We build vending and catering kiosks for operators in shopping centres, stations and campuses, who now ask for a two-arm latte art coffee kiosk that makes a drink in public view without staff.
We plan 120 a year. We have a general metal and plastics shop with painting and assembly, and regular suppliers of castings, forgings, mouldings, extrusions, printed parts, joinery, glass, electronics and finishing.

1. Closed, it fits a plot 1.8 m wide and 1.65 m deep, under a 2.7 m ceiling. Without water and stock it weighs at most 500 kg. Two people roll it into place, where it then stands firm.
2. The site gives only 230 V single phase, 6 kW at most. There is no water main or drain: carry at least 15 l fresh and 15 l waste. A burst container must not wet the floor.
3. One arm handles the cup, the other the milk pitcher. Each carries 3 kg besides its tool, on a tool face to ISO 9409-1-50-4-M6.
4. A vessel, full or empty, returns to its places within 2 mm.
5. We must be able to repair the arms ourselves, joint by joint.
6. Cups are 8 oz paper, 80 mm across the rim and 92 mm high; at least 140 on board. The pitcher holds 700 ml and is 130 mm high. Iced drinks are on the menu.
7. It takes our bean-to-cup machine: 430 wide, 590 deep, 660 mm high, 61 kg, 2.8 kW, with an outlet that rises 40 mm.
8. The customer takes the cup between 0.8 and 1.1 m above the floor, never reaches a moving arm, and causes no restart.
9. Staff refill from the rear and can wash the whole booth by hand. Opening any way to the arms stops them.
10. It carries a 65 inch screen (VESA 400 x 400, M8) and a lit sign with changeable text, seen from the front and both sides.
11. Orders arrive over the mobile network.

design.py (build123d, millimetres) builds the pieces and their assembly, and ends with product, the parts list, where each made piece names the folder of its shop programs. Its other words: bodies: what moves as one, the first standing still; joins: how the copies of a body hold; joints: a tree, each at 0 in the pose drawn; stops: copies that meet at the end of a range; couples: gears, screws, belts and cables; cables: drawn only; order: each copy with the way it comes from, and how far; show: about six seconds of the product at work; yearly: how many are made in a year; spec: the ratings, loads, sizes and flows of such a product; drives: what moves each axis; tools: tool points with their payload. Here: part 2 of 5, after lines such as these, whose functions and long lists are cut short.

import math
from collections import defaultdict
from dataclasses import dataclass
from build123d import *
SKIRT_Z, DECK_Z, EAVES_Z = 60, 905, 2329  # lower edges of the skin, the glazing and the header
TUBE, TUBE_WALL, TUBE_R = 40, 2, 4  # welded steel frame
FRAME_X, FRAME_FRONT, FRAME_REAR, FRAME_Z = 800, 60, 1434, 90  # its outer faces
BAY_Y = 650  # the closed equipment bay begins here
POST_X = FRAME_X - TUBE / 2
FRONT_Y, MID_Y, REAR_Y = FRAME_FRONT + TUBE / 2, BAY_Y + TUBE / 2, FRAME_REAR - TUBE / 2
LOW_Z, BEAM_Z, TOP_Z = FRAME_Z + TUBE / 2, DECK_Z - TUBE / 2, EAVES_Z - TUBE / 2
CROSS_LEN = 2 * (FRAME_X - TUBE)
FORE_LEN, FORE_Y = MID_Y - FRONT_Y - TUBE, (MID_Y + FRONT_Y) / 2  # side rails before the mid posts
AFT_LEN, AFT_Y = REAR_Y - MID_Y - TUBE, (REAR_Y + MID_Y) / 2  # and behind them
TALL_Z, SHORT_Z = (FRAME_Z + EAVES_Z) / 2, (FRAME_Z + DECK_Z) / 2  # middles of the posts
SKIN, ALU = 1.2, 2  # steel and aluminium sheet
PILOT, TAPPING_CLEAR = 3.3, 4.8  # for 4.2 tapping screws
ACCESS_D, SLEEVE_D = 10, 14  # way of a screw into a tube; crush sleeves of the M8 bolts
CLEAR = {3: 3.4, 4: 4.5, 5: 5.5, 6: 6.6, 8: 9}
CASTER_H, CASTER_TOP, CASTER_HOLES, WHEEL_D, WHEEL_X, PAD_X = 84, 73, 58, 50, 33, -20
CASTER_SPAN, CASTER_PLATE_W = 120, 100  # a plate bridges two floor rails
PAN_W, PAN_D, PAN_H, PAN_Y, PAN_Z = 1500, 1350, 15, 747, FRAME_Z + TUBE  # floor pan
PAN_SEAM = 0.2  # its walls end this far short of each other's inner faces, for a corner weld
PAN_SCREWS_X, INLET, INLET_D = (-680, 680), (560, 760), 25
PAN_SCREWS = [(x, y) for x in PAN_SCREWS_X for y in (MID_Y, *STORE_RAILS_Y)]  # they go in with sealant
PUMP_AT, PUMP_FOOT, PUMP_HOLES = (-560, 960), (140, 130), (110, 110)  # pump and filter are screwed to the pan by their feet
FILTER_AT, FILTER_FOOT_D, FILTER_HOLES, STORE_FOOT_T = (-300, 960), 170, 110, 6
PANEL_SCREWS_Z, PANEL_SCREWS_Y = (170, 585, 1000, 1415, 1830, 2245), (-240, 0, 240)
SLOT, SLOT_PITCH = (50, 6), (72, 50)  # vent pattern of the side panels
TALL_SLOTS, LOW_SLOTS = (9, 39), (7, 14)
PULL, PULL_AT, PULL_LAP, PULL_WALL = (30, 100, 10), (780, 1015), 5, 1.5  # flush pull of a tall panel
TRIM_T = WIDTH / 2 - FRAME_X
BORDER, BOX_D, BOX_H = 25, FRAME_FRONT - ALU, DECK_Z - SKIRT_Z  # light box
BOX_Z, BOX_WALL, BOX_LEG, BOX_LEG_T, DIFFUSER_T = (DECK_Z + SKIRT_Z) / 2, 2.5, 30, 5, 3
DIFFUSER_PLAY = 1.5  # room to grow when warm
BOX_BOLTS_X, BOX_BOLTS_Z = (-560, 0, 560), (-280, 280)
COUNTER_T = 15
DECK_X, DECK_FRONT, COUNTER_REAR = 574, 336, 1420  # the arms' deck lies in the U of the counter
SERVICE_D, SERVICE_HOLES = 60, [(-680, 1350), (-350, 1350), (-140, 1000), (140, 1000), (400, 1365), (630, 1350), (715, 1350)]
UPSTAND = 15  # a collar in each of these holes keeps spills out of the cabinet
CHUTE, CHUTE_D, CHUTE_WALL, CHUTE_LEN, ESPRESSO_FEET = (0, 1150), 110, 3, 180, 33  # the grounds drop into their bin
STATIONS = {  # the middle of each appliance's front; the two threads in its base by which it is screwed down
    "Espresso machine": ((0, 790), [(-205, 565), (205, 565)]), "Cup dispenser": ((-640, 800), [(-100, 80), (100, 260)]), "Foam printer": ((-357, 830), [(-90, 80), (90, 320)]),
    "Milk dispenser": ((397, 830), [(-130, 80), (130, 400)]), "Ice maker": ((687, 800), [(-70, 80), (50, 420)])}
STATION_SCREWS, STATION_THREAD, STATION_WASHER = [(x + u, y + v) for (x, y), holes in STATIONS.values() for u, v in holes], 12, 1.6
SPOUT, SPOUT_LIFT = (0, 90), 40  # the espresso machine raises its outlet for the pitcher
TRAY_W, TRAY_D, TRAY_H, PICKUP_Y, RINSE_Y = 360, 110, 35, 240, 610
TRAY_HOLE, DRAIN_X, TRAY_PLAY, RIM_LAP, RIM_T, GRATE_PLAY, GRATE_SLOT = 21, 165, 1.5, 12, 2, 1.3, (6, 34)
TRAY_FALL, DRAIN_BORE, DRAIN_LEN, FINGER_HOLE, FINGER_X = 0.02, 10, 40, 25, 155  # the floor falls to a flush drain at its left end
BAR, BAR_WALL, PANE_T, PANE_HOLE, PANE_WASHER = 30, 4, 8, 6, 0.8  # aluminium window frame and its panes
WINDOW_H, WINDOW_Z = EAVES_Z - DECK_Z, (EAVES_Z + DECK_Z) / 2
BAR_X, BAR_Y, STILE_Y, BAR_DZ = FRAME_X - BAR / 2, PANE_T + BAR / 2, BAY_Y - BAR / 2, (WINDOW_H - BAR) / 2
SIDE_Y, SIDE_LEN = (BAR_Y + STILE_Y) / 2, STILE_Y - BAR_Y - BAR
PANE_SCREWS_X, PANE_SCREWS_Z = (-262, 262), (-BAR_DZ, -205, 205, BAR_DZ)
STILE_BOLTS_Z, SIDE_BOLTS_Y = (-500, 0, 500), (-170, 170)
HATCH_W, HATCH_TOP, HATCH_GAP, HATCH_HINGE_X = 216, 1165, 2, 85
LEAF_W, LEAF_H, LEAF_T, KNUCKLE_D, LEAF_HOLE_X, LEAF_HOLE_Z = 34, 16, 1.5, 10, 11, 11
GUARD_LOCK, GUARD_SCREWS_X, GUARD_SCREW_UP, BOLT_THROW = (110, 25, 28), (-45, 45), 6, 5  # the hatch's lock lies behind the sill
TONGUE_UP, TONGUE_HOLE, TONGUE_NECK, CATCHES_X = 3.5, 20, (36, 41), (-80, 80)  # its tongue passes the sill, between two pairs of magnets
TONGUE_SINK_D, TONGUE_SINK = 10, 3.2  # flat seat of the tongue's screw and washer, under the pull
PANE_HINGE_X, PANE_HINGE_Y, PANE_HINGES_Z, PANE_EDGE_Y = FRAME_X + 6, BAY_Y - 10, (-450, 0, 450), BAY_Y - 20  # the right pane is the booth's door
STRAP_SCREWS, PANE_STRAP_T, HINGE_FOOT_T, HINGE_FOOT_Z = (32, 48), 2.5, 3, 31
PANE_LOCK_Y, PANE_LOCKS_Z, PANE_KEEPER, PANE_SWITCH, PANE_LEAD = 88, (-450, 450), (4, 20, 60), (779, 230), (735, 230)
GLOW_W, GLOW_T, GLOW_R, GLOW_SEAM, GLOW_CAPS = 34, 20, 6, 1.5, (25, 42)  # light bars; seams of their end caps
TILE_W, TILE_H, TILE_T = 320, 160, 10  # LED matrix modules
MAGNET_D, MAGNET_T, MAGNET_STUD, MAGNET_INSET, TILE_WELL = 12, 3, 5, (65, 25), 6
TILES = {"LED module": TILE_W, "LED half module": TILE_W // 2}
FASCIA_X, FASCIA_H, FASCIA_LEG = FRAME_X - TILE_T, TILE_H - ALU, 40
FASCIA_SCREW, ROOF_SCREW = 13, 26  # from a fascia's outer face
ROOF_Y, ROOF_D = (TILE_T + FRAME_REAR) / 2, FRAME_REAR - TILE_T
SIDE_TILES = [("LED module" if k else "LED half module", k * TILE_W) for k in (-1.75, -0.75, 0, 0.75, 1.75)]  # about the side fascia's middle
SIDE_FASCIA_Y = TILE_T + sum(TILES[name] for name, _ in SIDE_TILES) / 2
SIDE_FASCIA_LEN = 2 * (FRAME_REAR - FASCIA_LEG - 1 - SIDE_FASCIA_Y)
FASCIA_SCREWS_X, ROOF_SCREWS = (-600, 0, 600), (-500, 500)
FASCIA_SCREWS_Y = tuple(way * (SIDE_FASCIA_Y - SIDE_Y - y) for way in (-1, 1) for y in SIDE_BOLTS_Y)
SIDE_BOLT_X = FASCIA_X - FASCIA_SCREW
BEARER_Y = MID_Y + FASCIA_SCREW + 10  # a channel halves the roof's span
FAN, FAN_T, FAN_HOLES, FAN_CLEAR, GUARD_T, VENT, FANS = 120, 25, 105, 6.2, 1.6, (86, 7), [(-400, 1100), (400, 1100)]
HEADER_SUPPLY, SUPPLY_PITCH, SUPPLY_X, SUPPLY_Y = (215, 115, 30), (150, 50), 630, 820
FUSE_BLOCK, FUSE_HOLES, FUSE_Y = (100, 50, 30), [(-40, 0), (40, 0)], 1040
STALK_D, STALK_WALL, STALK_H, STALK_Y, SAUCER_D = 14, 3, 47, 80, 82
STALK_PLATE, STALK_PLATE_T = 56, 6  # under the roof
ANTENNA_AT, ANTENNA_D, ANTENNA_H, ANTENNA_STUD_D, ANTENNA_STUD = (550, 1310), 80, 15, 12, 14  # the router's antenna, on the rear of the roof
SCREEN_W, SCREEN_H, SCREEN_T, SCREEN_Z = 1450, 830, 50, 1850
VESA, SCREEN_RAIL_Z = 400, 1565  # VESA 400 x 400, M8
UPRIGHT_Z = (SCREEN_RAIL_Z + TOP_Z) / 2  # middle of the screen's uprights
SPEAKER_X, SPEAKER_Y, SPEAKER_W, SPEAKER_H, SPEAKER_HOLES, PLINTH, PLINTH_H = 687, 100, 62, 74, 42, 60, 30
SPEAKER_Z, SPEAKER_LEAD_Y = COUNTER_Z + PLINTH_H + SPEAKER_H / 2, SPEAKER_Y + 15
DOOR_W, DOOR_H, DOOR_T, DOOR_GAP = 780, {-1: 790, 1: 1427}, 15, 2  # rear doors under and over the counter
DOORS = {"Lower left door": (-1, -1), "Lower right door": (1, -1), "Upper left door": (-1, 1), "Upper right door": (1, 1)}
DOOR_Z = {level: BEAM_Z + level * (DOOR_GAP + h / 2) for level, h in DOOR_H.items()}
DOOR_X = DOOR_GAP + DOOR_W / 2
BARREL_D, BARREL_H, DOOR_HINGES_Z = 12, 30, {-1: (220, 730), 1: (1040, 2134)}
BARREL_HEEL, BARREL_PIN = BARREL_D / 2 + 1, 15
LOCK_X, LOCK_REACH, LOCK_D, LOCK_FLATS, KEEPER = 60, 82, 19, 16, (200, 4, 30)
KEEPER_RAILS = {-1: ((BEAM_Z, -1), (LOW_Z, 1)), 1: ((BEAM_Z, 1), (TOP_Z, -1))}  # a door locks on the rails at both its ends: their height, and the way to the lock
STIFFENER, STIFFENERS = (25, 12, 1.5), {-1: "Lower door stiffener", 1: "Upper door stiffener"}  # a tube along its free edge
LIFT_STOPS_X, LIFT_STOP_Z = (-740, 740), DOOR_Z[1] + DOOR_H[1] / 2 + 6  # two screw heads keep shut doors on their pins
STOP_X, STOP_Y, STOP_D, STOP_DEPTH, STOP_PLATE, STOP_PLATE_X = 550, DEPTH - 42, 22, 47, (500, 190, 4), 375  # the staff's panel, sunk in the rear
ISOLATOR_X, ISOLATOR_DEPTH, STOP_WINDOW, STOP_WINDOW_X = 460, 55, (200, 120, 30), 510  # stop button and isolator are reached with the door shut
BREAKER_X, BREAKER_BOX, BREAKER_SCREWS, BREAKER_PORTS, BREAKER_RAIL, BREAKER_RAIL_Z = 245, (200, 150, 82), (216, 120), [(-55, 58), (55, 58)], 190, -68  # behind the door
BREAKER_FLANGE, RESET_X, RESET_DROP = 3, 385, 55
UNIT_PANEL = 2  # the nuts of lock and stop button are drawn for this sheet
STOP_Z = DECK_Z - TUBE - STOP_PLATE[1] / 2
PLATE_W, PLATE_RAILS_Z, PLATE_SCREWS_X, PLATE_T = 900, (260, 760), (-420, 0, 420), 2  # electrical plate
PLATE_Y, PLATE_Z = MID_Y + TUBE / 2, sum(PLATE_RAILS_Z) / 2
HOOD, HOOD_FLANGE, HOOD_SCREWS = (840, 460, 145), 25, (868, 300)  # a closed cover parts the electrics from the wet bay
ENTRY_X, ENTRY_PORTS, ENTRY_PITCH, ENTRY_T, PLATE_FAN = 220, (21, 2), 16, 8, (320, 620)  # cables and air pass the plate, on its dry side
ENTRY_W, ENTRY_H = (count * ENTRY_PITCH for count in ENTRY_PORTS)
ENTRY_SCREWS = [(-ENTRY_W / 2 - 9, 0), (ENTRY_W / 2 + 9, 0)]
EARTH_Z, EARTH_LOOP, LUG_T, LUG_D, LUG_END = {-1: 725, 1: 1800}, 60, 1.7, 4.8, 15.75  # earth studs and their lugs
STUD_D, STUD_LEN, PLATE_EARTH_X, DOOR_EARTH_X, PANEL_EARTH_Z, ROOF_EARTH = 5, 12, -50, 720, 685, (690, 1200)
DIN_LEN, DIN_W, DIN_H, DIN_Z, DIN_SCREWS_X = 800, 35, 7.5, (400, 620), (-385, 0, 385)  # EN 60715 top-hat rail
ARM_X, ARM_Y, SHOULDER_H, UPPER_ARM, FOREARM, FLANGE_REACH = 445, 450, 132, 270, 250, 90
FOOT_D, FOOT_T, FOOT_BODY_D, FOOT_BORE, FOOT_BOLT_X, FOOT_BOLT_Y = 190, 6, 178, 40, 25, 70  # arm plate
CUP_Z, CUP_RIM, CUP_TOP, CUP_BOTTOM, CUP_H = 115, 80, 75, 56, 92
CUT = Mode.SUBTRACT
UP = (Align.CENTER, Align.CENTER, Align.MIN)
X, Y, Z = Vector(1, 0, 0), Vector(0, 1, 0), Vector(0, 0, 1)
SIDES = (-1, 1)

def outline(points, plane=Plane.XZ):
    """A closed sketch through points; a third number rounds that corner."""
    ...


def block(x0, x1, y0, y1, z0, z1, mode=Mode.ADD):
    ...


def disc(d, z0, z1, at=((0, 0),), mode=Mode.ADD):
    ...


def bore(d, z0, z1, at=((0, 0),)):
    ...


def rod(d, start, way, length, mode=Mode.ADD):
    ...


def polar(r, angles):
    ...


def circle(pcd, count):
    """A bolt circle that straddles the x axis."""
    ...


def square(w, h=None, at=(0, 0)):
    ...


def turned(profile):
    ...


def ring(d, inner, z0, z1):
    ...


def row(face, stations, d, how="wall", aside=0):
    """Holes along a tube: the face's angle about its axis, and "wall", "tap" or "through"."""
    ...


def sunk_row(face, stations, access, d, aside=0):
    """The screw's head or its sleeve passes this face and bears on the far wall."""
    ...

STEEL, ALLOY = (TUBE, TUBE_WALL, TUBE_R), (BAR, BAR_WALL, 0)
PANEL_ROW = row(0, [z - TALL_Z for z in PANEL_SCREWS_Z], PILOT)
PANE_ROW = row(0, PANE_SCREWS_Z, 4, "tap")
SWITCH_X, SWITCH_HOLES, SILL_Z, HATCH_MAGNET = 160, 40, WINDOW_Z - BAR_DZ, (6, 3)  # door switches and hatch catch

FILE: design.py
TUBES = {  # section, length, holes
    "Front post": (STEEL, DECK_Z - FRAME_Z, sunk_row(90, [BOX_Z - SHORT_Z + z for z in BOX_BOLTS_Z], ACCESS_D, CLEAR[5])),
    **{side + " mid post": (STEEL, EAVES_Z - FRAME_Z, PANEL_ROW + sunk_row(90 * s, [WINDOW_Z - TALL_Z + z for z in STILE_BOLTS_Z], ACCESS_D, TAPPING_CLEAR, s * (POST_X - BAR_X)))
       for s, side in zip(SIDES, ("Left", "Right"))},
    "Rear post": (STEEL, EAVES_Z - FRAME_Z, PANEL_ROW),
    "Cross rail": (STEEL, CROSS_LEN, []),
    "Floor rail": (STEEL, CROSS_LEN, row(90, PAN_SCREWS_X, PILOT)),
    "Front rail": (STEEL, CROSS_LEN, sunk_row(0, BOX_BOLTS_X, ACCESS_D, CLEAR[5])),
    "Arm beam": (STEEL, CROSS_LEN, sunk_row(270, [i * ARM_X + j * FOOT_BOLT_X for i in SIDES for j in SIDES], SLEEVE_D + 0.5, CLEAR[8])),
    "Plate rail": (STEEL, CROSS_LEN, row(0, PLATE_SCREWS_X, PILOT)),
    "Top rear rail": (STEEL, CROSS_LEN, row(90, FASCIA_SCREWS_X, PILOT, aside=FASCIA_SCREW - TUBE / 2) + row(270, [i * SWITCH_X + j * SWITCH_HOLES / 2 for i in SIDES for j in SIDES], PILOT)
                      + row(0, LIFT_STOPS_X, PILOT, aside=LIFT_STOP_Z - TOP_Z)),
    "Top mid rail": (STEEL, CROSS_LEN, row(90, FASCIA_SCREWS_X, PILOT, aside=MID_Y + FASCIA_SCREW - BEARER_Y)),
    "Fore rail": (STEEL, FORE_LEN, row(0, PANEL_SCREWS_Y, PILOT)),
    **{side + " sill rail": (STEEL, FORE_LEN, row(0, PANEL_SCREWS_Y, PILOT) + sunk_row(90 * s, [SIDE_Y - FORE_Y + y for y in SIDE_BOLTS_Y], ACCESS_D, TAPPING_CLEAR, s * (POST_X - SIDE_BOLT_X)))
       for s, side in zip(SIDES, ("Left", "Right"))},
    "Aft rail": (STEEL, AFT_LEN, []),
    "Top side rail": (STEEL, AFT_LEN, row(90, [SIDE_FASCIA_Y - AFT_Y + y for y in FASCIA_SCREWS_Y if y > 0], PILOT, "through", POST_X - SIDE_BOLT_X)),
    "Screen upright": (STEEL, TOP_Z - SCREEN_RAIL_Z - TUBE, sunk_row(90, [SCREEN_Z - UPRIGHT_Z + s * VESA / 2 for s in SIDES], SLEEVE_D + 0.5, CLEAR[8])),
    "Window post": (ALLOY, WINDOW_H, PANE_ROW + row(270, PANE_SCREWS_Z, 4, "tap")),
    "Window stile": (ALLOY, WINDOW_H, PANE_ROW + row(90, STILE_BOLTS_Z, PILOT)),
    "Door stile": (ALLOY, WINDOW_H, row(0, [z + s * HINGE_FOOT_Z for z in PANE_HINGES_Z for s in SIDES], 4, "tap", PANE_HINGE_Y - STILE_Y) + row(90, STILE_BOLTS_Z, PILOT)),
    "Window sill": (ALLOY, 2 * BAR_X - BAR, row(180, PANE_SCREWS_X, 4, "tap") + row(180, (0,), TONGUE_HOLE, "through") + row(180, CATCHES_X, HATCH_MAGNET[0] + 0.1)
                    + row(0, GUARD_SCREWS_X, 4, "tap", GUARD_SCREW_UP)),
    "Window head": (ALLOY, 2 * BAR_X - BAR, row(180, PANE_SCREWS_X, 4, "tap") + row(90, FASCIA_SCREWS_X, PILOT)),
    "Side sill": (ALLOY, SIDE_LEN, row(90, SIDE_BOLTS_Y, PILOT, aside=BAR_X - SIDE_BOLT_X)),
    "Door sill": (ALLOY, SIDE_LEN, row(90, SIDE_BOLTS_Y, PILOT, aside=BAR_X - SIDE_BOLT_X) + row(270, [PANE_SWITCH[1] - SIDE_Y + s * SWITCH_HOLES / 2 for s in SIDES], PILOT, aside=PANE_SWITCH[0] - BAR_X)),
    "Side head": (ALLOY, SIDE_LEN, row(270, SIDE_BOLTS_Y, PILOT, aside=SIDE_BOLT_X - BAR_X)),
}


def make_tube(name):
    (size, wall, corner), length, holes = TUBES[name]
    with BuildPart() as tube:
        with BuildSketch():
            if corner:
                RectangleRounded(size, size, corner)
                RectangleRounded(size - 2 * wall, size - 2 * wall, corner - wall, mode=CUT)
            else:
                Rectangle(size, size)
                Rectangle(size - 2 * wall, size - 2 * wall, mode=CUT)
        extrude(amount=length / 2, both=True)
        for face, aside, z, d, how in holes:
            with Locations(face * Pos(size / 2, aside, z) * Rot(0, 90, 0)):
                Hole(d / 2, size if how == "through" else wall + 1)
    return tube.part


def plate(w, h, t, holes=(), slots=(), slot=SLOT, corner=2):
    """A flat blank about its middle; holes are (diameter, places)."""
    with BuildPart() as blank:
        with BuildSketch(mode=Mode.PRIVATE) as sketch:
            RectangleRounded(w, h, corner)
            for d, places in holes:
                with Locations(*places):
                    Circle(d / 2, mode=CUT)
        face = sketch.face()
        extrude(Face(face.outer_wire(), [*face.inner_wires(), *(Pos(*p) * Wire.make_rect(*slot) for p in slots)]), t, Z, clean=False)
    return blank.part


def grid(counts, pitch, at=(0, 0)):
    return [(at[0] + (i - (counts[0] - 1) / 2) * pitch[0], at[1] + (j - (counts[1] - 1) / 2) * pitch[1]) for j in range(counts[1]) for i in range(counts[0])]


def channel_section(w, h, t, plane):
    """A U folded from sheet t, with an inside radius of t."""
    return outline([(-w / 2, h), (-w / 2, 0, 2 * t), (w / 2, 0, 2 * t), (w / 2, h), (w / 2 - t, h), (w / 2 - t, t, t), (t - w / 2, t, t), (t - w / 2, h)], plane)


def tray(w, d, h, holes=()):
    """Four folded sides, with open corners."""
    with BuildPart() as pan:
        extrude(channel_section(w, h, SKIN, Plane.XZ), d / 2 - 2 * SKIN, both=True)
        extrude(channel_section(d, h, SKIN, Plane.YZ), w / 2 - 2 * SKIN, both=True)
        for size, places in holes:
            bore(size, 0, SKIN, places)
    return pan.part


def trough(length, width, h):
    """A U along x whose legs are h high at its middle and taper with the trays' fall."""
    with BuildPart() as channel:
        extrude(channel_section(width, 2 * h, SKIN, Plane.YZ), length / 2, both=True)
        split(bisect_by=Plane(origin=(0, 0, h), z_dir=(TRAY_FALL, 0, 1)), keep=Keep.BOTTOM)
    return channel.part


def lock_holes(places, turn=0):
    with BuildSketch() as hole:
        Circle(LOCK_D / 2 + 0.15)
        Rectangle(LOCK_FLATS + 0.3, 2 * LOCK_D, turn, mode=Mode.INTERSECT)
    return Sketch() + [Pos(*p) * hole.sketch for p in places]


def make_crush_sleeve():
    return ring(SLEEVE_D, CLEAR[8], 0, TUBE - TUBE_WALL)


def make_caster_plate():
    return plate(CASTER_PLATE_W, CASTER_SPAN + TUBE / 2, FRAME_Z - CASTER_H, [(6, square(CASTER_HOLES))], corner=5)


def make_lock_keeper():
    return plate(KEEPER[0], KEEPER[2], KEEPER[1])


STORE_SCREWS = {"Water pump": square(*PUMP_HOLES, PUMP_AT), "Water filter": square(FILTER_HOLES, at=FILTER_AT)}  # they go in with sealant


def make_floor_pan():
    """It catches a leaking barrel: its corners and their reliefs are welded tight. The beads are left out"""
    holes = [(TAPPING_CLEAR, PAN_SCREWS), (INLET_D + 0.4, [INLET]), *((PILOT, places) for places in STORE_SCREWS.values())]
    wide, deep = PAN_W / 2 - SKIN, PAN_D / 2 - SKIN
    with BuildPart() as pan:
        add(tray(PAN_W, PAN_D, PAN_H, [(d, [(x, y - PAN_Y) for x, y in places]) for d, places in holes]))
        for s in SIDES:
            block(s * wide, s * PAN_W / 2, PAN_SEAM - deep, deep - PAN_SEAM, 2 * SKIN, PAN_H)
            block(PAN_SEAM - wide, wide - PAN_SEAM, s * deep, s * PAN_D / 2, 2 * SKIN, PAN_H)
    return pan.part


TROUGH = (TRAY_W - 2 * SKIN, TRAY_D, TRAY_H)
GRATE = (TRAY_W - 2 * (SKIN + GRATE_PLAY), TRAY_D - 2 * (SKIN + GRATE_PLAY), TRAY_H - SKIN + RIM_T)
TRAY_DROP = TRAY_FALL * (TRAY_W - SKIN) / 2


def make_tray_pan():
    """A folded trough; its two ends, its rim and its drain are welded on watertight."""
    with BuildPart() as pan:
        add(trough(*TROUGH))
        bore(TRAY_HOLE, 0, SKIN)
        bore(DRAIN_BORE, 0, SKIN, [(-DRAIN_X, 0)])
    return pan.part


def make_tray_end():
    with BuildPart() as end:
        extrude(outline([(-TRAY_D / 2, TRAY_H + TRAY_DROP), (-TRAY_D / 2, 0, 2 * SKIN), (TRAY_D / 2, 0, 2 * SKIN), (TRAY_D / 2, TRAY_H + TRAY_DROP)], Plane.XY), SKIN, Z)
    return end.part


def make_tray_rim():
    return plate(TRAY_W + 2 * RIM_LAP, TRAY_D + 2 * RIM_LAP, RIM_T, slots=[(0, 0)], slot=(TRAY_W - 2 * SKIN, TRAY_D - 2 * SKIN), corner=10)


def make_tray_grate():
    """It stands upside down in the pan, flush with the rim."""
    with BuildPart() as grate:
        add(trough(*GRATE))
        bore(2 * TRAY_HOLE, 0, SKIN)
        bore(FINGER_HOLE, 0, SKIN, [(s * FINGER_X, 0) for s in SIDES])
        with Locations(*[p for p in grid((17, 2), (16, 44)) if abs(p[0]) > 20]):
            Box(*GRATE_SLOT, SKIN, align=UP, mode=CUT)
    return grate.part


def make_service_collar():
    return ring(SERVICE_D, SERVICE_D - 2 * CHUTE_WALL, 0, COUNTER_T + UPSTAND)


def make_grounds_chute():
    return ring(CHUTE_D, CHUTE_D - 2 * CHUTE_WALL, 0, CHUTE_LEN)


def make_stop_plate():
    box = (BREAKER_X - STOP_PLATE_X, 0)
    buttons = [(STOP_X - STOP_PLATE_X, 0), (ISOLATOR_X - STOP_PLATE_X, 0), (RESET_X - STOP_PLATE_X, -RESET_DROP)]
    return plate(*STOP_PLATE, [(STOP_D + 0.3, buttons), (4, square(*BREAKER_SCREWS, box))], [box], (BREAKER_BOX[0] + 1, BREAKER_BOX[1] + 1))


def make_tall_panel():
    h = EAVES_Z - SKIRT_Z
    screws = [(y - AFT_Y, z - SKIRT_Z - h / 2) for y in (MID_Y, REAR_Y) for z in PANEL_SCREWS_Z]
    u, v = PULL_AT[0] - AFT_Y, PULL_AT[1] - SKIRT_Z - h / 2
    vents = [(x, y) for x, y in grid(TALL_SLOTS, SLOT_PITCH) if abs(x - u) > SLOT[0] or abs(y - v) > PULL[1] / 2 + 2 * PULL_LAP]
    with BuildPart() as panel:
        add(plate(FRAME_REAR - BAY_Y, h, ALU, [(TAPPING_CLEAR, screws), (STUD_D, [(REAR_Y - TUBE - AFT_Y, PANEL_EARTH_Z - SKIRT_Z - h / 2)])], vents), clean=False)
        with BuildSketch():
            with Locations((u, v)):
                RectangleRounded(PULL[0] + 0.6, PULL[1] + 0.6, PULL_LAP)
        extrude(amount=ALU, mode=CUT, clean=False)
    return panel.part


def make_flush_pull():
    """Its rim lies on z = 0."""
    w, h, deep = PULL
    with BuildPart() as pull:
        for grow, low, high, mode in ((PULL_LAP, 0, PULL_WALL, Mode.ADD), (0, -deep, 0, Mode.ADD), (-PULL_WALL, PULL_WALL - deep, PULL_WALL, CUT)):
            with BuildSketch(Plane.XY.offset(low)):
                RectangleRounded(w + 2 * grow, h + 2 * grow, PULL_LAP + grow)
            extrude(amount=high - low, mode=mode)
    return pull.part


LOW_PANEL_Y = (FRAME_FRONT + BAY_Y) / 2


def make_low_panel():
    screws = [(FORE_Y - LOW_PANEL_Y + y, z - BOX_Z) for y in PANEL_SCREWS_Y for z in (LOW_Z, BEAM_Z)]
    return plate(BAY_Y - FRAME_FRONT - 2, BOX_H - 1, ALU, [(TAPPING_CLEAR, screws), (STUD_D, [(MID_Y - TUBE - LOW_PANEL_Y, PANEL_EARTH_Z - BOX_Z)])], grid(LOW_SLOTS, SLOT_PITCH, (0, SHORT_Z - BOX_Z)))


def make_corner_trim():
    with BuildPart() as trim:
        Box(TRIM_T, FRAME_FRONT, BOX_H)
    return trim.part


def make_door(name):
    """Its outer face lies on z = 0, and x runs to the kiosk's right."""
    side, level = DOORS[name]
    with BuildPart() as door:
        add(tray(DOOR_W, DOOR_H[level], DOOR_T, [(STUD_D, [(side * (DOOR_EARTH_X - DOOR_X), EARTH_Z[level] - DOOR_Z[level])])]))
        extrude(lock_holes([(side * (LOCK_X - DOOR_X), z + way * LOCK_REACH - DOOR_Z[level]) for z, way in KEEPER_RAILS[level]]), SKIN, Z, mode=CUT)
        if (side, level) == (1, -1):
            with BuildSketch():
                with Locations((STOP_WINDOW_X - DOOR_X, STOP_Z - DOOR_Z[level])):
                    RectangleRounded(*STOP_WINDOW)
            extrude(amount=SKIN, mode=CUT)
    return door.part


def stiffener_length(level):
    return DOOR_H[level] - 10


def make_door_stiffener(level):
    w, h, wall = STIFFENER
    with BuildPart() as tube:
        with BuildSketch():
            RectangleRounded(w, h, 2 * wall)
            RectangleRounded(w - 2 * wall, h - 2 * wall, wall, mode=CUT)
        extrude(amount=stiffener_length(level) / 2, both=True)
    return tube.part


def make_electrical_plate():
    fan = (PLATE_FAN[0], PLATE_FAN[1] - PLATE_Z)
    pilots = [*((x, z - PLATE_Z) for x in DIN_SCREWS_X for z in DIN_Z), *square(*HOOD_SCREWS), *((ENTRY_X + x, y) for x, y in ENTRY_SCREWS)]
    holes = [(TAPPING_CLEAR, [(x, z - PLATE_Z) for x in PLATE_SCREWS_X for z in PLATE_RAILS_Z]), (PILOT, pilots),
             (STUD_D, [(PLATE_EARTH_X, EARTH_Z[-1] - PLATE_Z)]), (FAN_CLEAR, square(FAN_HOLES, at=fan))]
    vents = [*(p for s in SIDES for p in grid((1, 3), (0, 11), (fan[0], fan[1] + s * 33))), *grid((7, 2), (110, 14), (0, 25 - HOOD[1] / 2))]
    with BuildPart() as sheet:
        add(plate(PLATE_W, PLATE_RAILS_Z[1] - PLATE_RAILS_Z[0] + TUBE, PLATE_T, holes, vents, VENT))
        with Locations((ENTRY_X, 0)):
            Box(ENTRY_W, ENTRY_H, PLATE_T, align=UP, mode=CUT)
    return sheet.part


def make_electrical_cover():
    """Its face lies on z = 0; its corners are sealed."""
    w, h, deep = HOOD
    half = [(w / 2 - SKIN, SKIN, SKIN), (w / 2 - SKIN, deep, 2 * SKIN), (w / 2 + HOOD_FLANGE, deep), (w / 2 + HOOD_FLANGE, deep - SKIN), (w / 2, deep - SKIN, SKIN), (w / 2, 0, 2 * SKIN)]
    with BuildPart() as cover:
        extrude(outline(half + [(-x, *rest) for x, *rest in reversed(half)]), h / 2 - 2 * SKIN, both=True)
        extrude(channel_section(h, deep, SKIN, Plane.YZ), w / 2 - 2 * SKIN, both=True)
        bore(CLEAR[5], deep - SKIN, deep, square(*HOOD_SCREWS))
    return cover.part


def tray_opening(y):
    with BuildSketch(mode=Mode.PRIVATE) as opening:
        with Locations((0, y)):
            RectangleRounded(TRAY_W + 2 * TRAY_PLAY, TRAY_D + 2 * TRAY_PLAY, 3)
    extrude(opening.sketch, COUNTER_T, Z, mode=CUT)


def make_counter():
    front, wide, narrow = BAR_Y + BAR / 2 + 1, FRAME_X - BAR - 1, FRAME_X - TUBE - 1
    half = [(wide, front), (wide, BAY_Y - 1), (narrow, BAY_Y - 1), (narrow, COUNTER_REAR), (DECK_X + 1, COUNTER_REAR), (DECK_X + 1, DECK_FRONT - 0.5)]
    with BuildPart() as counter:
        extrude(outline(half + [(-x, y) for x, y in reversed(half)], Plane.XY), COUNTER_T, Z)
        tray_opening(PICKUP_Y)
        block(-GUARD_LOCK[0] / 2 - 2, GUARD_LOCK[0] / 2 + 2, 0, front + GUARD_LOCK[1] + 1, 0, COUNTER_T, CUT)
        bore(SERVICE_D + 0.4, 0, COUNTER_T, [p for p in SERVICE_HOLES if abs(p[0]) > DECK_X])
        bore(CLEAR[6], 0, COUNTER_T, [p for p in STATION_SCREWS if abs(p[0]) > DECK_X])
        bore(16, 0, COUNTER_T, [PANE_LEAD, *((s * SPEAKER_X, SPEAKER_LEAD_Y) for s in (-1, 0, 1))])  # leads of speakers and switches, sealed in with silicone
    return counter.part


def make_deck():
    with BuildPart() as deck:
        block(1 - DECK_X, DECK_X - 1, DECK_FRONT, COUNTER_REAR, 0, COUNTER_T)
        tray_opening(RINSE_Y)
        bore(CHUTE_D + 0.4, 0, COUNTER_T, [CHUTE])
        bore(FOOT_BODY_D + 2, 0, COUNTER_T, [(s * ARM_X, ARM_Y) for s in SIDES])
        bore(SERVICE_D + 0.4, 0, COUNTER_T, [p for p in SERVICE_HOLES if abs(p[0]) < DECK_X])
        bore(CLEAR[6], 0, COUNTER_T, [p for p in STATION_SCREWS if abs(p[0]) < DECK_X])
    return deck.part


# The light box's extrusion: x inward from its outer edge, y backward. The slot takes the diffuser
BOX_SLOT = BOX_WALL + DIFFUSER_T + 0.6
BOX_SECTION = [(0, 0), (BORDER, 0), (BORDER, BOX_WALL), (BOX_WALL, BOX_WALL), (BOX_WALL, BOX_SLOT), (11, BOX_SLOT), (11, BOX_SLOT + BOX_WALL), (BOX_WALL, BOX_SLOT + BOX_WALL),
               (BOX_WALL, BOX_D - BOX_LEG_T), (BOX_LEG, BOX_D - BOX_LEG_T), (BOX_LEG, BOX_D), (0, BOX_D)]
BOX_PROFILES = {"Light box rail": (2 * FRAME_X, BOX_BOLTS_X), "Light box stile": (BOX_H, BOX_BOLTS_Z)}


def make_light_box_profile(name):
    length, bolts = BOX_PROFILES[name]
    with BuildPart() as profile:
        extrude(outline(BOX_SECTION, Plane.XY), length / 2, both=True)
        for s in SIDES:
            split(bisect_by=Plane(origin=(0, 0, s * length / 2), z_dir=(1, 0, s)), keep=Keep.BOTTOM)
        for z in bolts:
            rod(5, (TUBE / 2, BOX_D, z), -Y, BOX_LEG_T + 1, CUT)
    return profile.part


def make_diffuser():
    return plate(2 * (FRAME_X - BOX_WALL - DIFFUSER_PLAY), BOX_H - 2 * BOX_WALL - DIFFUSER_PLAY, DIFFUSER_T)


BOX_BOLTS = [*((x, BEAM_Z) for x in BOX_BOLTS_X), *((s * POST_X, BOX_Z + z) for s in SIDES for z in BOX_BOLTS_Z)]
BOX_SCREWS = [(x, SKIRT_Z + TUBE / 2) for x in BOX_BOLTS_X]
BOX_LEAD, BOX_LEAD_D = (720, 760), 12


def make_back_pan():
    return plate(2 * FRAME_X, BOX_H, ALU, [(CLEAR[5], [(x, z - BOX_Z) for x, z in BOX_BOLTS + BOX_SCREWS]), (BOX_LEAD_D + 0.4, [(BOX_LEAD[0], BOX_LEAD[1] - BOX_Z)])])


FRONT_PANE_SCREWS = [*((s * BAR_X, z) for s in SIDES for z in PANE_SCREWS_Z), *((x, s * BAR_DZ) for s in SIDES for x in PANE_SCREWS_X)]
SIDE_PANE_SCREWS = [(y - SIDE_Y, z) for y in (BAR_Y, STILE_Y) for z in PANE_SCREWS_Z]
HATCH_AXIS = Vector(0, -KNUCKLE_D / 2 - 0.3, HATCH_TOP - HATCH_GAP / 2)
HATCH_H = HATCH_TOP - HATCH_GAP - DECK_Z - 1
HATCH_Z = HATCH_TOP - HATCH_GAP - HATCH_H / 2
LEAF_XS = [i * HATCH_HINGE_X + j * LEAF_HOLE_X for i in SIDES for j in SIDES]


def make_front_pane():
    voice = [(s * SPEAKER_X + x, SPEAKER_Z - WINDOW_Z + z) for s in SIDES for x, z in ((0, 0), *circle(30, 6))]  # sound holes
    with BuildPart() as pane:
        add(plate(2 * FRAME_X, WINDOW_H - 1, PANE_T, [(PANE_HOLE, FRONT_PANE_SCREWS + voice), (3, [(x, HATCH_AXIS.Z + LEAF_HOLE_Z - WINDOW_Z) for x in LEAF_XS])]))
        block(-HATCH_W / 2 - HATCH_GAP, HATCH_W / 2 + HATCH_GAP, -WINDOW_H, HATCH_TOP - WINDOW_Z, 0, PANE_T, CUT)
    return pane.part


def make_side_pane():
    return plate(BAY_Y - PANE_T - 1, WINDOW_H - 1, PANE_T, [(PANE_HOLE, SIDE_PANE_SCREWS)])


def make_service_pane():
    """Its x is the kiosk's y."""
    front = PANE_T + 0.5
    with BuildPart() as pane:
        with Locations(((front + PANE_EDGE_Y) / 2, 0)):
            add(plate(PANE_EDGE_Y - front, WINDOW_H - 4, PANE_T))
        bore(CLEAR[4], 0, PANE_T, [(PANE_HINGE_Y - y, z) for y in STRAP_SCREWS for z in PANE_HINGES_Z])
        extrude(lock_holes([(PANE_LOCK_Y, z) for z in PANE_LOCKS_Z], 90), PANE_T, Z, mode=CUT)
    return pane.part


HATCH_THREADS, TONGUE_SCREW = [(x, HATCH_AXIS.Z - LEAF_HOLE_Z - HATCH_Z) for x in LEAF_XS], (0, SILL_Z + TONGUE_UP - HATCH_Z, PANE_T)


def hatch_blank():
    return plate(HATCH_W, HATCH_H, PANE_T, [(HATCH_MAGNET[0] + 0.3, [(x, SILL_Z - HATCH_Z) for x in CATCHES_X])])


def make_hatch():
    with BuildPart() as hatch:
        add(hatch_blank())
        bore(3, 0, PANE_T, HATCH_THREADS)
        with Locations(TONGUE_SCREW):
            CounterBoreHole(CLEAR[4] / 2, TONGUE_SINK_D / 2, TONGUE_SINK, PANE_T)
    return hatch.part


HATCH_PULL = (BAR, 15, 3)


def make_hatch_pull():
    w, h, wall = HATCH_PULL
    with BuildPart() as pull:
        block(0, w, 0, h, -HATCH_W / 2, HATCH_W / 2)
        block(wall, w, wall, h, -HATCH_W / 2, HATCH_W / 2, CUT)
    return pull.part


FASCIA_LEAD_D, FASCIA_ACCESS_D = 30, 9
FASCIAS = {  # length, screws below, screws above, lead holes
    "Cross fascia": (2 * FASCIA_X, FASCIA_SCREWS_X, ROOF_SCREWS, [k * TILE_W for k in range(-2, 3)]),
    "Side fascia": (SIDE_FASCIA_LEN, FASCIA_SCREWS_Y, ROOF_SCREWS, [y for _, y in SIDE_TILES]),
    "Roof bearer": (2 * (FASCIA_X - FASCIA_LEG) - 10, FASCIA_SCREWS_X, ROOF_SCREWS, [k * 120 for k in range(-4, 5)]),  # the booth's air passes its holes
}


def make_fascia(name):
    """A channel along x; its outer face lies on z = 0, and y is up."""
    length, below, above, leads = FASCIAS[name]
    with BuildPart() as fascia:
        extrude(channel_section(FASCIA_H, FASCIA_LEG, SKIN, Plane.YZ), length / 2, both=True)
        bore(FASCIA_LEAD_D, 0, SKIN, [(x, 0) for x in leads])
        for x in below:
            rod(TAPPING_CLEAR, (x, 0, FASCIA_SCREW), -Y, FASCIA_H, CUT)
            rod(FASCIA_ACCESS_D, (x, 0, FASCIA_SCREW), Y, FASCIA_H, CUT)
        for x in above:
            rod(PILOT, (x, 0, ROOF_SCREW), Y, FASCIA_H, CUT)
    return fascia.part


ROOF_FIXINGS = [*((x, s * (ROOF_D / 2 - ROOF_SCREW)) for s in SIDES for x in ROOF_SCREWS), *((s * (FASCIA_X - ROOF_SCREW), SIDE_FASCIA_Y - ROOF_Y + y) for s in SIDES for y in ROOF_SCREWS),
                *((x, BEARER_Y - ROOF_SCREW - ROOF_Y) for x in ROOF_SCREWS)]
SUPPLY_HOLES = square(*SUPPLY_PITCH)
SUPPLY_FIXINGS = [(s * SUPPLY_X + x, SUPPLY_Y - ROOF_Y + y) for s in SIDES for y, x in SUPPLY_HOLES] + [(s * SUPPLY_X + x, FUSE_Y - ROOF_Y + y) for s in SIDES for y, x in FUSE_HOLES]
FAN_FIXINGS = [p for x, y in FANS for p in square(FAN_HOLES, at=(x, y - ROOF_Y))]

def make_roof():
    vents = [p for x, y in FANS for p in grid((1, 9), (0, 11), (x, y - ROOF_Y))]
    holes = [(TAPPING_CLEAR, ROOF_FIXINGS), (FAN_CLEAR, FAN_FIXINGS), (CLEAR[4], SUPPLY_FIXINGS), (CLEAR[6], [(0, STALK_Y - ROOF_Y)]), (STUD_D, [(ROOF_EARTH[0], ROOF_EARTH[1] - ROOF_Y)]),
             (ANTENNA_STUD_D + 0.5, [(ANTENNA_AT[0], ANTENNA_AT[1] - ROOF_Y)])]
    return plate(2 * FASCIA_X - 1, ROOF_D - 1, ALU, holes, vents, VENT)


def make_stalk_plate():
    return plate(STALK_PLATE, STALK_PLATE, STALK_PLATE_T, [(CLEAR[6], [(0, 0)])], corner=5)


def make_roof_stalk():
    return ring(STALK_D, STALK_D - 2 * STALK_WALL, 0, STALK_H)


SAUCER_RIM, SAUCER_H = (14, 22), 50
SAUCER_PROFILE = [(0, 0), (20, 0, 30), (SAUCER_D / 2, SAUCER_RIM[0]), (SAUCER_D / 2, SAUCER_RIM[1]), (29, 32, 1), (29, 39, 1), (8, 39, 2), (8, SAUCER_H, 6), (0, SAUCER_H)]


def make_roof_saucer():
    with BuildPart() as saucer:
        revolve(outline(SAUCER_PROFILE), Axis.Z)
        bore(6, 0, 13)
    return saucer.part


def make_speaker_plinth():
    with BuildPart() as plinth:
        Box(PLINTH, PLINTH, PLINTH_H, align=UP)
        Box(PLINTH - 2 * BAR_WALL, PLINTH - 2 * BAR_WALL, PLINTH_H, align=UP, mode=CUT)
    return plinth.part


def make_speaker_box():
    """Its front lies on z = 0, and y is up."""
    with BuildPart() as box:
        with BuildSketch():
            RectangleRounded(SPEAKER_W, SPEAKER_H, 2)
        extrude(amount=-PLINTH)
        block(2.5 - SPEAKER_W / 2, SPEAKER_W / 2 - 2.5, 2.5 - SPEAKER_H / 2, SPEAKER_H / 2 - 2.5, 2.5 - PLINTH, -3, CUT)
        disc(7, -9, 0, square(SPEAKER_HOLES))
        bore(48, -3, 0)
        bore(2.2, -9, 0, square(SPEAKER_HOLES))
        rod(10, (0, 0, SPEAKER_Y - PLINTH / 2 - SPEAKER_LEAD_Y), -Y, SPEAKER_H, CUT)
    return box.part


# ---------------------------------------------------------------- bought units
def make_speaker():
    with BuildPart() as speaker:
        add(plate(52, 52, 1.5, [(CLEAR[3], square(SPEAKER_HOLES))], corner=5))
        revolve(outline([(0, -32), (20, -32), (20, -18), (14, -18), (23.5, 0), (23.5, 2.6), (0, 2.6)]), Axis.Z)
        revolve(outline([(0, -3), (5, -4), (8, -7), (21, 2.6), (0, 2.6)]), Axis.Z, mode=CUT)
    return speaker.part


def make_caster():
    """Levelling caster on the floor at z = 0; the wheel trails toward +x."""
    with BuildPart() as caster:
        disc(66, 56, CASTER_H - 4)
        disc(52, 26, 60, [(PAD_X, 0)])
        block(0, WHEEL_X + 8, -19, 19, 17, 60)
        block(WHEEL_X - 27, WHEEL_X + 27, -13, 13, 0, WHEEL_D + 3, CUT)
        rod(8, (WHEEL_X, -19, WHEEL_D / 2), Y, 38)
        bore(12.1, 0, 50, [(PAD_X, 0)])
        bore(52, 0, 26, [(PAD_X, 0)])
        bore(13, 0, CASTER_H, square(CASTER_HOLES))
        with Locations((0, 0, CASTER_H - 4)):
            add(plate(CASTER_TOP, CASTER_TOP, 4, [(CLEAR[6], square(CASTER_HOLES))], corner=6))
    return caster.part


def make_caster_wheel():
    with BuildPart() as wheel:
        rod(WHEEL_D, (WHEEL_X, -12.5, WHEEL_D / 2), Y, 25)
        fillet(wheel.edges().filter_by(GeomType.CIRCLE), 3)
        rod(8.1, (WHEEL_X, -12.5, WHEEL_D / 2), Y, 25, CUT)
    return wheel.part


def make_caster_foot():
    with BuildPart() as foot:
        for d, low, high in ((46, 0, 12), (12, 12, 50), (50, 18, 26)):  # pad, spindle, thumb wheel
            disc(d, low, high, [(PAD_X, 0)])
    return foot.part


def make_screen():
    """Its back lies on z = 0."""
    with BuildPart() as screen:
        Box(SCREEN_W, SCREEN_H, SCREEN_T, align=UP)
        block(8 - SCREEN_W / 2, SCREEN_W / 2 - 8, 16 - SCREEN_H / 2, SCREEN_H / 2 - 8, SCREEN_T - 3, SCREEN_T, CUT)
        bore(8, 0, 14, square(VESA))
    return screen.part


def make_screen_glass():
    with BuildPart() as glass:
        block(9.5 - SCREEN_W / 2, SCREEN_W / 2 - 9.5, 17.5 - SCREEN_H / 2, SCREEN_H / 2 - 9.5, SCREEN_T - 3, SCREEN_T - 1)
    return glass.part


def bar(w, t, length, corner=0):
    with BuildPart() as part:
        Box(w, t, length)
        if corner:
            fillet(part.edges().filter_by(Axis.Z).group_by(Axis.X)[-1], corner)
    return part.part


def make_light_bar(length, seams):
    """Seams count from each end."""
    with BuildPart() as light:
        add(bar(GLOW_W, GLOW_T, length, GLOW_R))
        with Locations(*{(0, 0, s * (length / 2 - seam)) for s in SIDES for seam in seams}):
            Box(GLOW_W, GLOW_T, GLOW_SEAM, mode=CUT)
        add(bar(GLOW_W - 2 * GLOW_SEAM, GLOW_T - 2 * GLOW_SEAM, length, GLOW_R - GLOW_SEAM))
    return light.part


def tile_magnets(name):
    return square(TILES[name] - 2 * MAGNET_INSET[0], TILE_H - 2 * MAGNET_INSET[1])


def make_tile(name):
    """Its back lies on z = 0."""
    with BuildPart() as tile:
        Box(TILES[name] - 0.5, TILE_H - 0.5, TILE_T, align=UP)
        block(-30, 30, -25, 25, 0, TILE_WELL, CUT)  # its sockets lie in here
        bore(MAGNET_D + 1, 0, MAGNET_T, tile_magnets(name))
        bore(3, 0, MAGNET_T + MAGNET_STUD + 1, tile_magnets(name))
    return tile.part


def make_grommet():
    r = FASCIA_LEAD_D / 2
    return turned([(r - 3, -2), (r + 2, -2), (r + 2, 0), (r, 0), (r, SKIN), (r + 1, SKIN), (r, SKIN + 2), (r - 3, SKIN + 2)])


def make_edge_trim():
    w, h, r = STOP_WINDOW
    with BuildPart() as trim:
        for grow, low, high, mode in ((2, -1.5, 0, Mode.ADD), (0, 0, SKIN, Mode.ADD), (2, SKIN, SKIN + 1.5, Mode.ADD), (-3, -1.5, SKIN + 1.5, CUT)):
            with BuildSketch(Plane.XY.offset(low)):
                RectangleRounded(w + 2 * grow, h + 2 * grow, r + grow)
            extrude(amount=high - low, mode=mode)
    return trim.part


def base_threads(name):
    bore(6, 0, STATION_THREAD, STATIONS[name][1])


def make_espresso_machine():
    """Like all appliances, it stands on z = 0 with the middle of its front at the origin."""
    with BuildPart() as machine:
        block(-215, 215, 170, 590, ESPRESSO_FEET, 540)
        bore(CHUTE_D - 20, 0, 200, [(0, 360)])  # the grounds leave downward
        block(-215, 215, 0, 170, ESPRESSO_FEET, 103)  # drip tray
        for x, y in grid((19, 1), (20, 0), (0, 85)):
            block(x - 3, x + 3, 20, 150, 99, 103, CUT)
        for s in SIDES:
            for y in (0, 540):
                extrude(outline([(s * 215, 0), (s * 195, 0), (s * 180, ESPRESSO_FEET), (s * 215, ESPRESSO_FEET)], Plane.XZ.offset(-y)), 50, Y)  # feet
        extrude(outline([(-215, 358), (-85, 348), (85, 348), (215, 358), (215, 540), (-215, 540)], Plane.XZ.offset(-30)), 140, Y)  # head
        extrude(outline(DISPLAY, Plane.XZ.offset(-30)), 6, Y, mode=CUT)
        block(-205, 205, 60, 170, 322, 360)
        block(-215, 215, 0, 2, 93, 95, CUT)  # seam under the grate
        for d, low, high in ((54.4, 322, 306 + SPOUT_LIFT), (44.2, 322, 365), (50.2, 365, 369 + SPOUT_LIFT)):  # guide of the spout
            bore(d, low, high, [SPOUT])
        base_threads("Espresso machine")
        for s in SIDES:
            block(s * 124, s * 126, 0, 2, ESPRESSO_FEET, 103, CUT)  # seams of the drip tray's drawer
            rod(8, (s * 195, 30, 365), -Y, 1.5)  # screw heads of the bezel
            disc(16, 255, 322, [(s * 131, 80)])  # steam wands
            disc(12, 308, 322, [(s * 96, 80)])  # water outlets
            block(s * 10, s * 190, 280, 520, 540, 660)  # bean hoppers
    return machine.part


def make_espresso_spout():
    """Coffee and hot frothed milk both leave here: 111 over the drip tray as drawn, 151 when raised."""
    with BuildPart() as spout:
        for d, low, high in ((50, 365, 369), (44, 300, 365), (54, 278, 305)):
            disc(d, low, high, [SPOUT])
        with Locations((*SPOUT, 260)):
            add(turned([(0, -19), (51, -19, 16), (51, 19, 16), (0, 19)]))
        for s in SIDES:
            rod(12, (s * 12, SPOUT[1], 246), (s * 0.4, 0, -1), 34)
    return spout.part


DISPLAY = [(-195, 374), (-85, 360), (-70, 371), (70, 371), (85, 360), (195, 374), (195, 520), (-195, 520)]


def make_espresso_display():
    with BuildPart() as display:
        with BuildSketch(Plane.XZ.offset(-33)):
            add(outline(DISPLAY, Plane.XY))
            offset(amount=-1.5, kind=Kind.INTERSECTION)
        extrude(amount=3, dir=Y)
    return display.part


def make_cup_dispenser():
    with BuildPart() as dispenser:
        block(-145, 145, 0, 320, 0, 520)
        block(-120, 120, 0, 200, 70, 230, CUT)  # bay
        block(-145, 145, 0, 4, 298, 302, CUT)
        for x in (-45, 50):
            block(x - 2, x + 2, 0, 4, 302, 440, CUT)
        for x, _ in grid((9, 1), (30, 0)):
            block(x - 5, x + 5, 0, 4, 450, 505, CUT)
        for z in (335, 410):
            rod(34, (2, 0, z), -Y, 5)
        rod(60, (2, 0, 265), -Y, 3)  # cover of the cup release
        with Locations((25, 90, 170)):
            Cone(CUP_BOTTOM / 2, 35, 60, align=UP)  # the lowest cup of the stack
        disc(90, 520, 980, square(130, at=(0, 160)))  # four stacks of 40 cups
        base_threads("Cup dispenser")
    return dispenser.part


LIFT_Z, LIFT_STROKE = 80, 150


def make_foam_printer():
    with BuildPart() as printer:
        block(-130, 130, 0, 400, 0, 455)
        fillet(printer.edges().filter_by(Axis.Z), 15)
        block(-100, 100, 0, 190, 60, 340, CUT)  # bay under the print head
        block(-15.1, 15.1, 190, 230, LIFT_Z - 10, LIFT_Z + LIFT_STROKE + 10, CUT)  # guide of the lift
        base_threads("Foam printer")
    return printer.part


def make_printer_lift():
    with BuildPart() as lift:
        disc(110, LIFT_Z, LIFT_Z + 10, [(0, 90)])
        block(-15, 15, 90, 229.9, LIFT_Z - 10, LIFT_Z + 10)
    return lift.part


def make_milk_dispenser():
    with BuildPart() as dispenser:
        block(-172, 172, 0, 480, 0, 485)
        block(-125, 125, 0, 170, 110, 275, CUT)  # bay
        block(-172, 172, 0, 15, 0, 35, CUT)
        for x in (-40, 58):
            block(x - 2, x + 2, 0, 4, 275, 485, CUT)
        disc(12, 255, 275, [(x, 70) for x in (-60, -15, 30, 75)])  # milk and three syrups
        block(-115, 115, 8, 162, 85, 110, CUT)  # drained drip well
        base_threads("Milk dispenser")
    return dispenser.part


ICE_CHUTE_Z, ICE_LIP_Z = 197, 57  # the pitcher passes upright between the chute's end and the low front of the drip tray


def make_ice_maker():
    with BuildPart() as maker:
        block(-102, 102, 0, 500, 18, 472)
        block(-98, 98, 6, 494, 0, 18)
        extrude(outline([(2, 472), (2, 47, 20), (92, 47, 20), (92, 472)]), 120, Y, mode=CUT)  # bay
        block(-54, -52, 0, 2, 18, 405, CUT)  # seam of the service flap
        block(-54, 2, 0, 2, 403, 405, CUT)
        block(18, 64, -55, 120, 430, 472)  # the chute stands out over the pitcher's place
        disc(50, 222, 472, [(41, -55)])
        disc(72, ICE_CHUTE_Z, 222, [(41, -55)])
        base_threads("Ice maker")
    return maker.part


def make_ice_drip_tray():
    """It reaches out under the chute and falls back to the machine's drain."""
    with BuildPart() as drip:
        extrude(outline([(2, 72), (2, 47, 20), (92, 47, 20), (92, 72)], Plane.XZ.offset(102)), 222, Y)
        loft([outline([(4, 72), (4, low, 17), (90, low, 17), (90, 72)], Plane.XZ.offset(-y)) for y, low in ((-100, 54), (118, 50))], mode=CUT)
        block(2, 92, -102, 0, ICE_LIP_Z, 72, CUT)
        rod(12, (47, 110, 56.5), Y, 10, CUT)
    return drip.part


def make_ice_maker_lid():
    with BuildPart() as lid:
        block(-108, 102, -4, 500, 472, 525)
    return lid.part


def make_fridge():
    with BuildPart() as fridge:
        block(-190, 190, 0, 400, 0, 480)
        block(-186, 186, 400, 406, 24, 476)
        block(-190, 190, 406, 445, 20, 480)  # its door faces the rear
    return fridge.part


def make_barrel():
    return turned([(0, 0), (135, 0, 20), (135, 390, 50), (28, 440), (28, 490), (0, 490)])


def make_water_filter():
    with BuildPart() as housing:
        revolve(outline([(0, 0), (65, 0), (65, 20), (55, 25), (55, 330, 20), (30, 340), (30, 370), (0, 370)]), Axis.Z)
        disc(FILTER_FOOT_D, 0, STORE_FOOT_T)
        bore(TAPPING_CLEAR, 0, STORE_FOOT_T, square(FILTER_HOLES))
    return housing.part


def make_water_pump():
    with BuildPart() as pump:
        block(-70, 70, -45, 45, 0, 20)
        rod(70, (-80, 0, 52), X, 120)
        block(40, 95, -40, 40, 15, 95)
        add(plate(*PUMP_FOOT, STORE_FOOT_T, [(TAPPING_CLEAR, square(*PUMP_HOLES))], corner=10))
    return pump.part


def make_grounds_bin():
    with BuildPart() as tub:
        Box(240, 300, 600, align=UP)
        block(-117, 117, -147, 147, 3, 600, CUT)
    return tub.part


def make_stem(head, above, d, below, more=()):
    """A fitting that goes through a sheet: its head, its threaded stem and further rounds (d, from, to)."""
    with BuildPart() as fitting:
        for size, low, high in ((head, 0, above), (d, -below, 0), *more):
            disc(size, low, high)
    return fitting.part


def make_nut(d, flats, z0, z1):
    with BuildPart() as nut:
        with BuildSketch(Plane.XY.offset(z0)):
            RegularPolygon(flats / 2, 6, major_radius=False)
            Circle(d / 2, mode=CUT)
        extrude(amount=z1 - z0)
    return nut.part


def make_back_nut(d):
    return make_nut(d, d + 6, -5, 0)


def make_drain():
    """z = 0 is welded under the tray's floor."""
    return turned([(DRAIN_BORE / 2, 0), (12, 0), (12, -2), (7, -2), (7, -DRAIN_LEN), (DRAIN_BORE / 2, -DRAIN_LEN)])


def make_gland(d, head, high, stem, inner):
    with BuildPart() as gland:
        add(make_stem(head, high, d, stem))
        bore(inner, -stem, high)
    return gland.part


def make_stop_body():
    with BuildPart() as body:
        add(make_stem(29.5, 11, STOP_D, 13))
        fillet(body.edges().group_by(Axis.Z)[-1], 1.2)
        bore(18.3, 5, 11)
    return body.part


def make_stop_head():
    return turned([(0, 10.2), (9, 10.2), (9, 20), (20, 20, 1.5), (20, 39, 9.5), (0, 39)])


def make_stop_nut():
    with BuildPart() as nut:
        add(ring(29, STOP_D, -UNIT_PANEL - 6, -UNIT_PANEL))
        bore(2.9, -UNIT_PANEL - 6, -UNIT_PANEL, polar(14.5, range(0, 360, 30)))
    return nut.part


def make_stop_contacts():
    with BuildPart() as contacts:
        block(-14.75, 14.75, -14.75, 14.75, -19, -13)
        block(-10, 10, -19, 19, -STOP_DEPTH, -19)
    return contacts.part


def make_isolator_handle():
    with BuildPart() as handle:
        add(plate(64, 64, 8, corner=5))
        disc(STOP_D, -13, 0)
        disc(52, 8, 16)
        block(-7, 7, -25, 25, 16, 34)
    return handle.part


def make_main_isolator():
    with BuildPart() as switch:
        block(-24, 24, -30, 30, -ISOLATOR_DEPTH, -13)
    return switch.part


BREAKER_RAIL_SCREWS = [(s * (BREAKER_RAIL / 2 - 8), 0) for s in SIDES]


def breaker_flange():
    return plate(BREAKER_BOX[0] + 30, BREAKER_BOX[1] + 20, BREAKER_FLANGE, [(TAPPING_CLEAR, square(*BREAKER_SCREWS))], corner=5)


def make_breaker_box():
    """Its flange lies on z = 0."""
    w, h, deep = BREAKER_BOX
    with BuildPart() as case:
        add(breaker_flange())
        block(-w / 2, w / 2, -h / 2, h / 2, -deep, 0)
        block(2.5 - w / 2, w / 2 - 2.5, 2.5 - h / 2, h / 2 - 2.5, 2.5 - deep, BREAKER_FLANGE, CUT)
        disc(12, -deep, BREAKER_RAIL_Z, BREAKER_RAIL_SCREWS)
        bore(PILOT, 1 - deep, BREAKER_RAIL_Z, BREAKER_RAIL_SCREWS)
        bore(13.2, -deep, 0, BREAKER_PORTS)
    return case.part


def make_breaker_lid():
    w, h, _ = BREAKER_BOX
    with BuildPart() as lid:
        add(breaker_flange())
        block(-w / 2, w / 2, -h / 2, h / 2, 0, 12)
        block(2.5 - w / 2, w / 2 - 2.5, 2.5 - h / 2, h / 2 - 2.5, 0, 9.5, CUT)
    return lid.part


def make_cable_entry():
    with BuildPart() as entry:
        add(plate(ENTRY_W + 34, ENTRY_H + 20, ENTRY_T, [(TAPPING_CLEAR, ENTRY_SCREWS), (13.2, grid(ENTRY_PORTS, (ENTRY_PITCH, ENTRY_PITCH)))], corner=5))
    return entry.part


def make_header_fuses():
    with BuildPart() as fuses:
        Box(*FUSE_BLOCK, align=UP)
        bore(4, 0, 4, FUSE_HOLES)
    return fuses.part


def hatch_bolt_blocks(play=0, throw=0):
    """The bolt and its armature, about the middle of the sill's rear face."""
    near, far = TONGUE_NECK[0] - BAR + 0.3 - play, TONGUE_NECK[1] - BAR - 0.3 + play
    return [(2.2, 22, near, far, TONGUE_UP - 4 - play, TONGUE_UP + 4 + play), (22, 30 + throw, near - 2, far + 2, TONGUE_UP - 6 - play, TONGUE_UP + 6 + play)]


def make_hatch_switch():
    w, deep, h = GUARD_LOCK
    with BuildPart() as case:
        block(-w / 2, w / 2, 0, deep, -h / 2, h / 2)
        block(-6, 6, 0, 19, -8, 10, CUT)  # mouth for the tongue
        for sizes in hatch_bolt_blocks(0.05, BOLT_THROW):
            block(*sizes, CUT)
        for x in GUARD_SCREWS_X:
            rod(CLEAR[4], (x, 0, GUARD_SCREW_UP), Y, deep, CUT)
    return case.part


def make_hatch_bolt():
    with BuildPart() as bolt:
        for sizes in hatch_bolt_blocks():
            block(*sizes)
    return bolt.part


def make_hatch_tongue():
    """z = 0 lies on the back of the hatch; the bolt drops in behind its head."""
    near, far = TONGUE_NECK
    return turned([(2, 0), (5, 0), (5, 13), (3, 15), (3, near), (2, near), (2, far), (5, far), (5, far + 2), (2, far + 5), (0, far + 5), (0, 10), (2, 10)])


def make_pane_hinge_foot():
    """About the pin, which it carries between two knuckles."""
    back = FRAME_X - PANE_HINGE_X
    with BuildPart() as foot:
        disc(4, -22, 22)
        for s in SIDES:
            disc(KNUCKLE_D, s * 10, s * 22)
            block(back, back + HINGE_FOOT_T, -7, 7, s * 10, s * (HINGE_FOOT_Z + 7))
            rod(CLEAR[4], (back, 0, s * HINGE_FOOT_Z), X, HINGE_FOOT_T, CUT)
    return foot.part


def make_pane_hinge_strap():
    back = FRAME_X + PANE_T - PANE_HINGE_X
    with BuildPart() as strap:
        disc(KNUCKLE_D, -9.95, 9.95)
        block(back, back + PANE_STRAP_T, -STRAP_SCREWS[1] - 8, 0, -9.95, 9.95)
        bore(4.1, -10, 10)
        for y in STRAP_SCREWS:
            rod(CLEAR[4], (back, -y, 0), X, PANE_STRAP_T, CUT)
    return strap.part


def make_weld_stud():
    return turned([(0, 0), (3.25, 0), (3.25, 1), (2.2, 1), (2.2, 2), (STUD_D / 2, 2), (STUD_D / 2, STUD_LEN), (0, STUD_LEN)])


def make_earth_lug():
    with BuildPart() as lug:
        disc(8.5, 0, LUG_T)
        block(0, LUG_END - 6, -2.2, 2.2, 0, LUG_T)
        rod(LUG_D, (LUG_END - 7, 0, LUG_D / 2 + 0.05), X, 7)
        bore(5.3, 0, LUG_T)
    return lug.part


def make_earth_nut():
    with BuildPart() as nut:
        add(make_nut(STUD_D, 8, 0, 5))
        revolve(outline([(3, 0), (5.9, 0), (5.9, 1), (3.9, 1.85), (3, 1.85)]), Axis.Z)
    return nut.part


def make_header_supply():
    w, d, h = HEADER_SUPPLY
    with BuildPart() as supply:
        Box(w, d, h, align=UP)
        block(w / 2 - 17, w / 2, -d, d, h - 5, h, CUT)  # covered terminals
        bore(4, 0, 4, SUPPLY_HOLES)  # its maker allows no screw deeper than this
    return supply.part


def make_lock_barrel():
    with BuildPart() as barrel:
        disc(LOCK_D, -20, 0)
        Box(LOCK_D, LOCK_FLATS, 40, mode=Mode.INTERSECT)
        disc(23, 0, 2.5)
        bore(13.1, -20, 2.5)
    return barrel.part


def make_lock_plug():
    """With its cam, which is screwed on from behind."""
    with BuildPart() as plug:
        disc(13, -20.2, 2.5)
        block(-1.15, 1.15, -3.9, 3.9, -14, 2.5, CUT)
        disc(16, -22.2, -20.2)
        block(0, 45, -8, 8, -22.2, -20.2)
        fillet(plug.edges().filter_by(Axis.Z).group_by(Axis.X)[-1], 3)
        with BuildSketch(Plane.XY.offset(-22.2)):
            RegularPolygon(4, 6, major_radius=False)
        extrude(amount=-3.5)
    return plug.part


def make_door_hinge_pin():
    with BuildPart() as half:
        revolve(outline([(0, -BARREL_H), (BARREL_D / 2, -BARREL_H, 3), (BARREL_D / 2, 0), (3.5, 0), (3.5, BARREL_PIN), (0, BARREL_PIN)]), Axis.Z)
        block(-2.5, 2.5, -BARREL_HEEL, -4, 4 - BARREL_H, 0)  # heel for the weld
    return half.part


def make_door_hinge_socket():
    with BuildPart() as half:
        revolve(outline([(3.6, 0), (BARREL_D / 2, 0), (BARREL_D / 2, BARREL_H, 3), (0, BARREL_H), (0, BARREL_PIN + 1), (3.6, BARREL_PIN + 1)]), Axis.Z)
        block(-BARREL_HEEL, -4, -4, 4, 0, BARREL_H - 4)
    return half.part


def make_hinge_leaf(way):
    """About the pin, along x. The upper leaf has the outer knuckles and the pin, the lower the middle one."""
    back = -HATCH_AXIS.Y
    with BuildPart() as leaf:
        block(-LEAF_W / 2, LEAF_W / 2, back - LEAF_T, back, way * (KNUCKLE_D / 2 + 0.5), way * LEAF_H)
        for x0, x1 in [(-LEAF_W / 2, -8), (8, LEAF_W / 2)] if way > 0 else [(-7.9, 7.9)]:
            rod(KNUCKLE_D, (x0, 0, 0), X, x1 - x0)
            block(x0, x1, back - LEAF_T, back, 0, way * LEAF_H)
        rod(3 if way > 0 else 3.1, (-LEAF_W / 2, 0, 0), X, LEAF_W, Mode.ADD if way > 0 else CUT)
        for s in SIDES:
            rod(CLEAR[3], (s * LEAF_HOLE_X, 0, way * LEAF_HOLE_Z), Y, back, CUT)
    return leaf.part
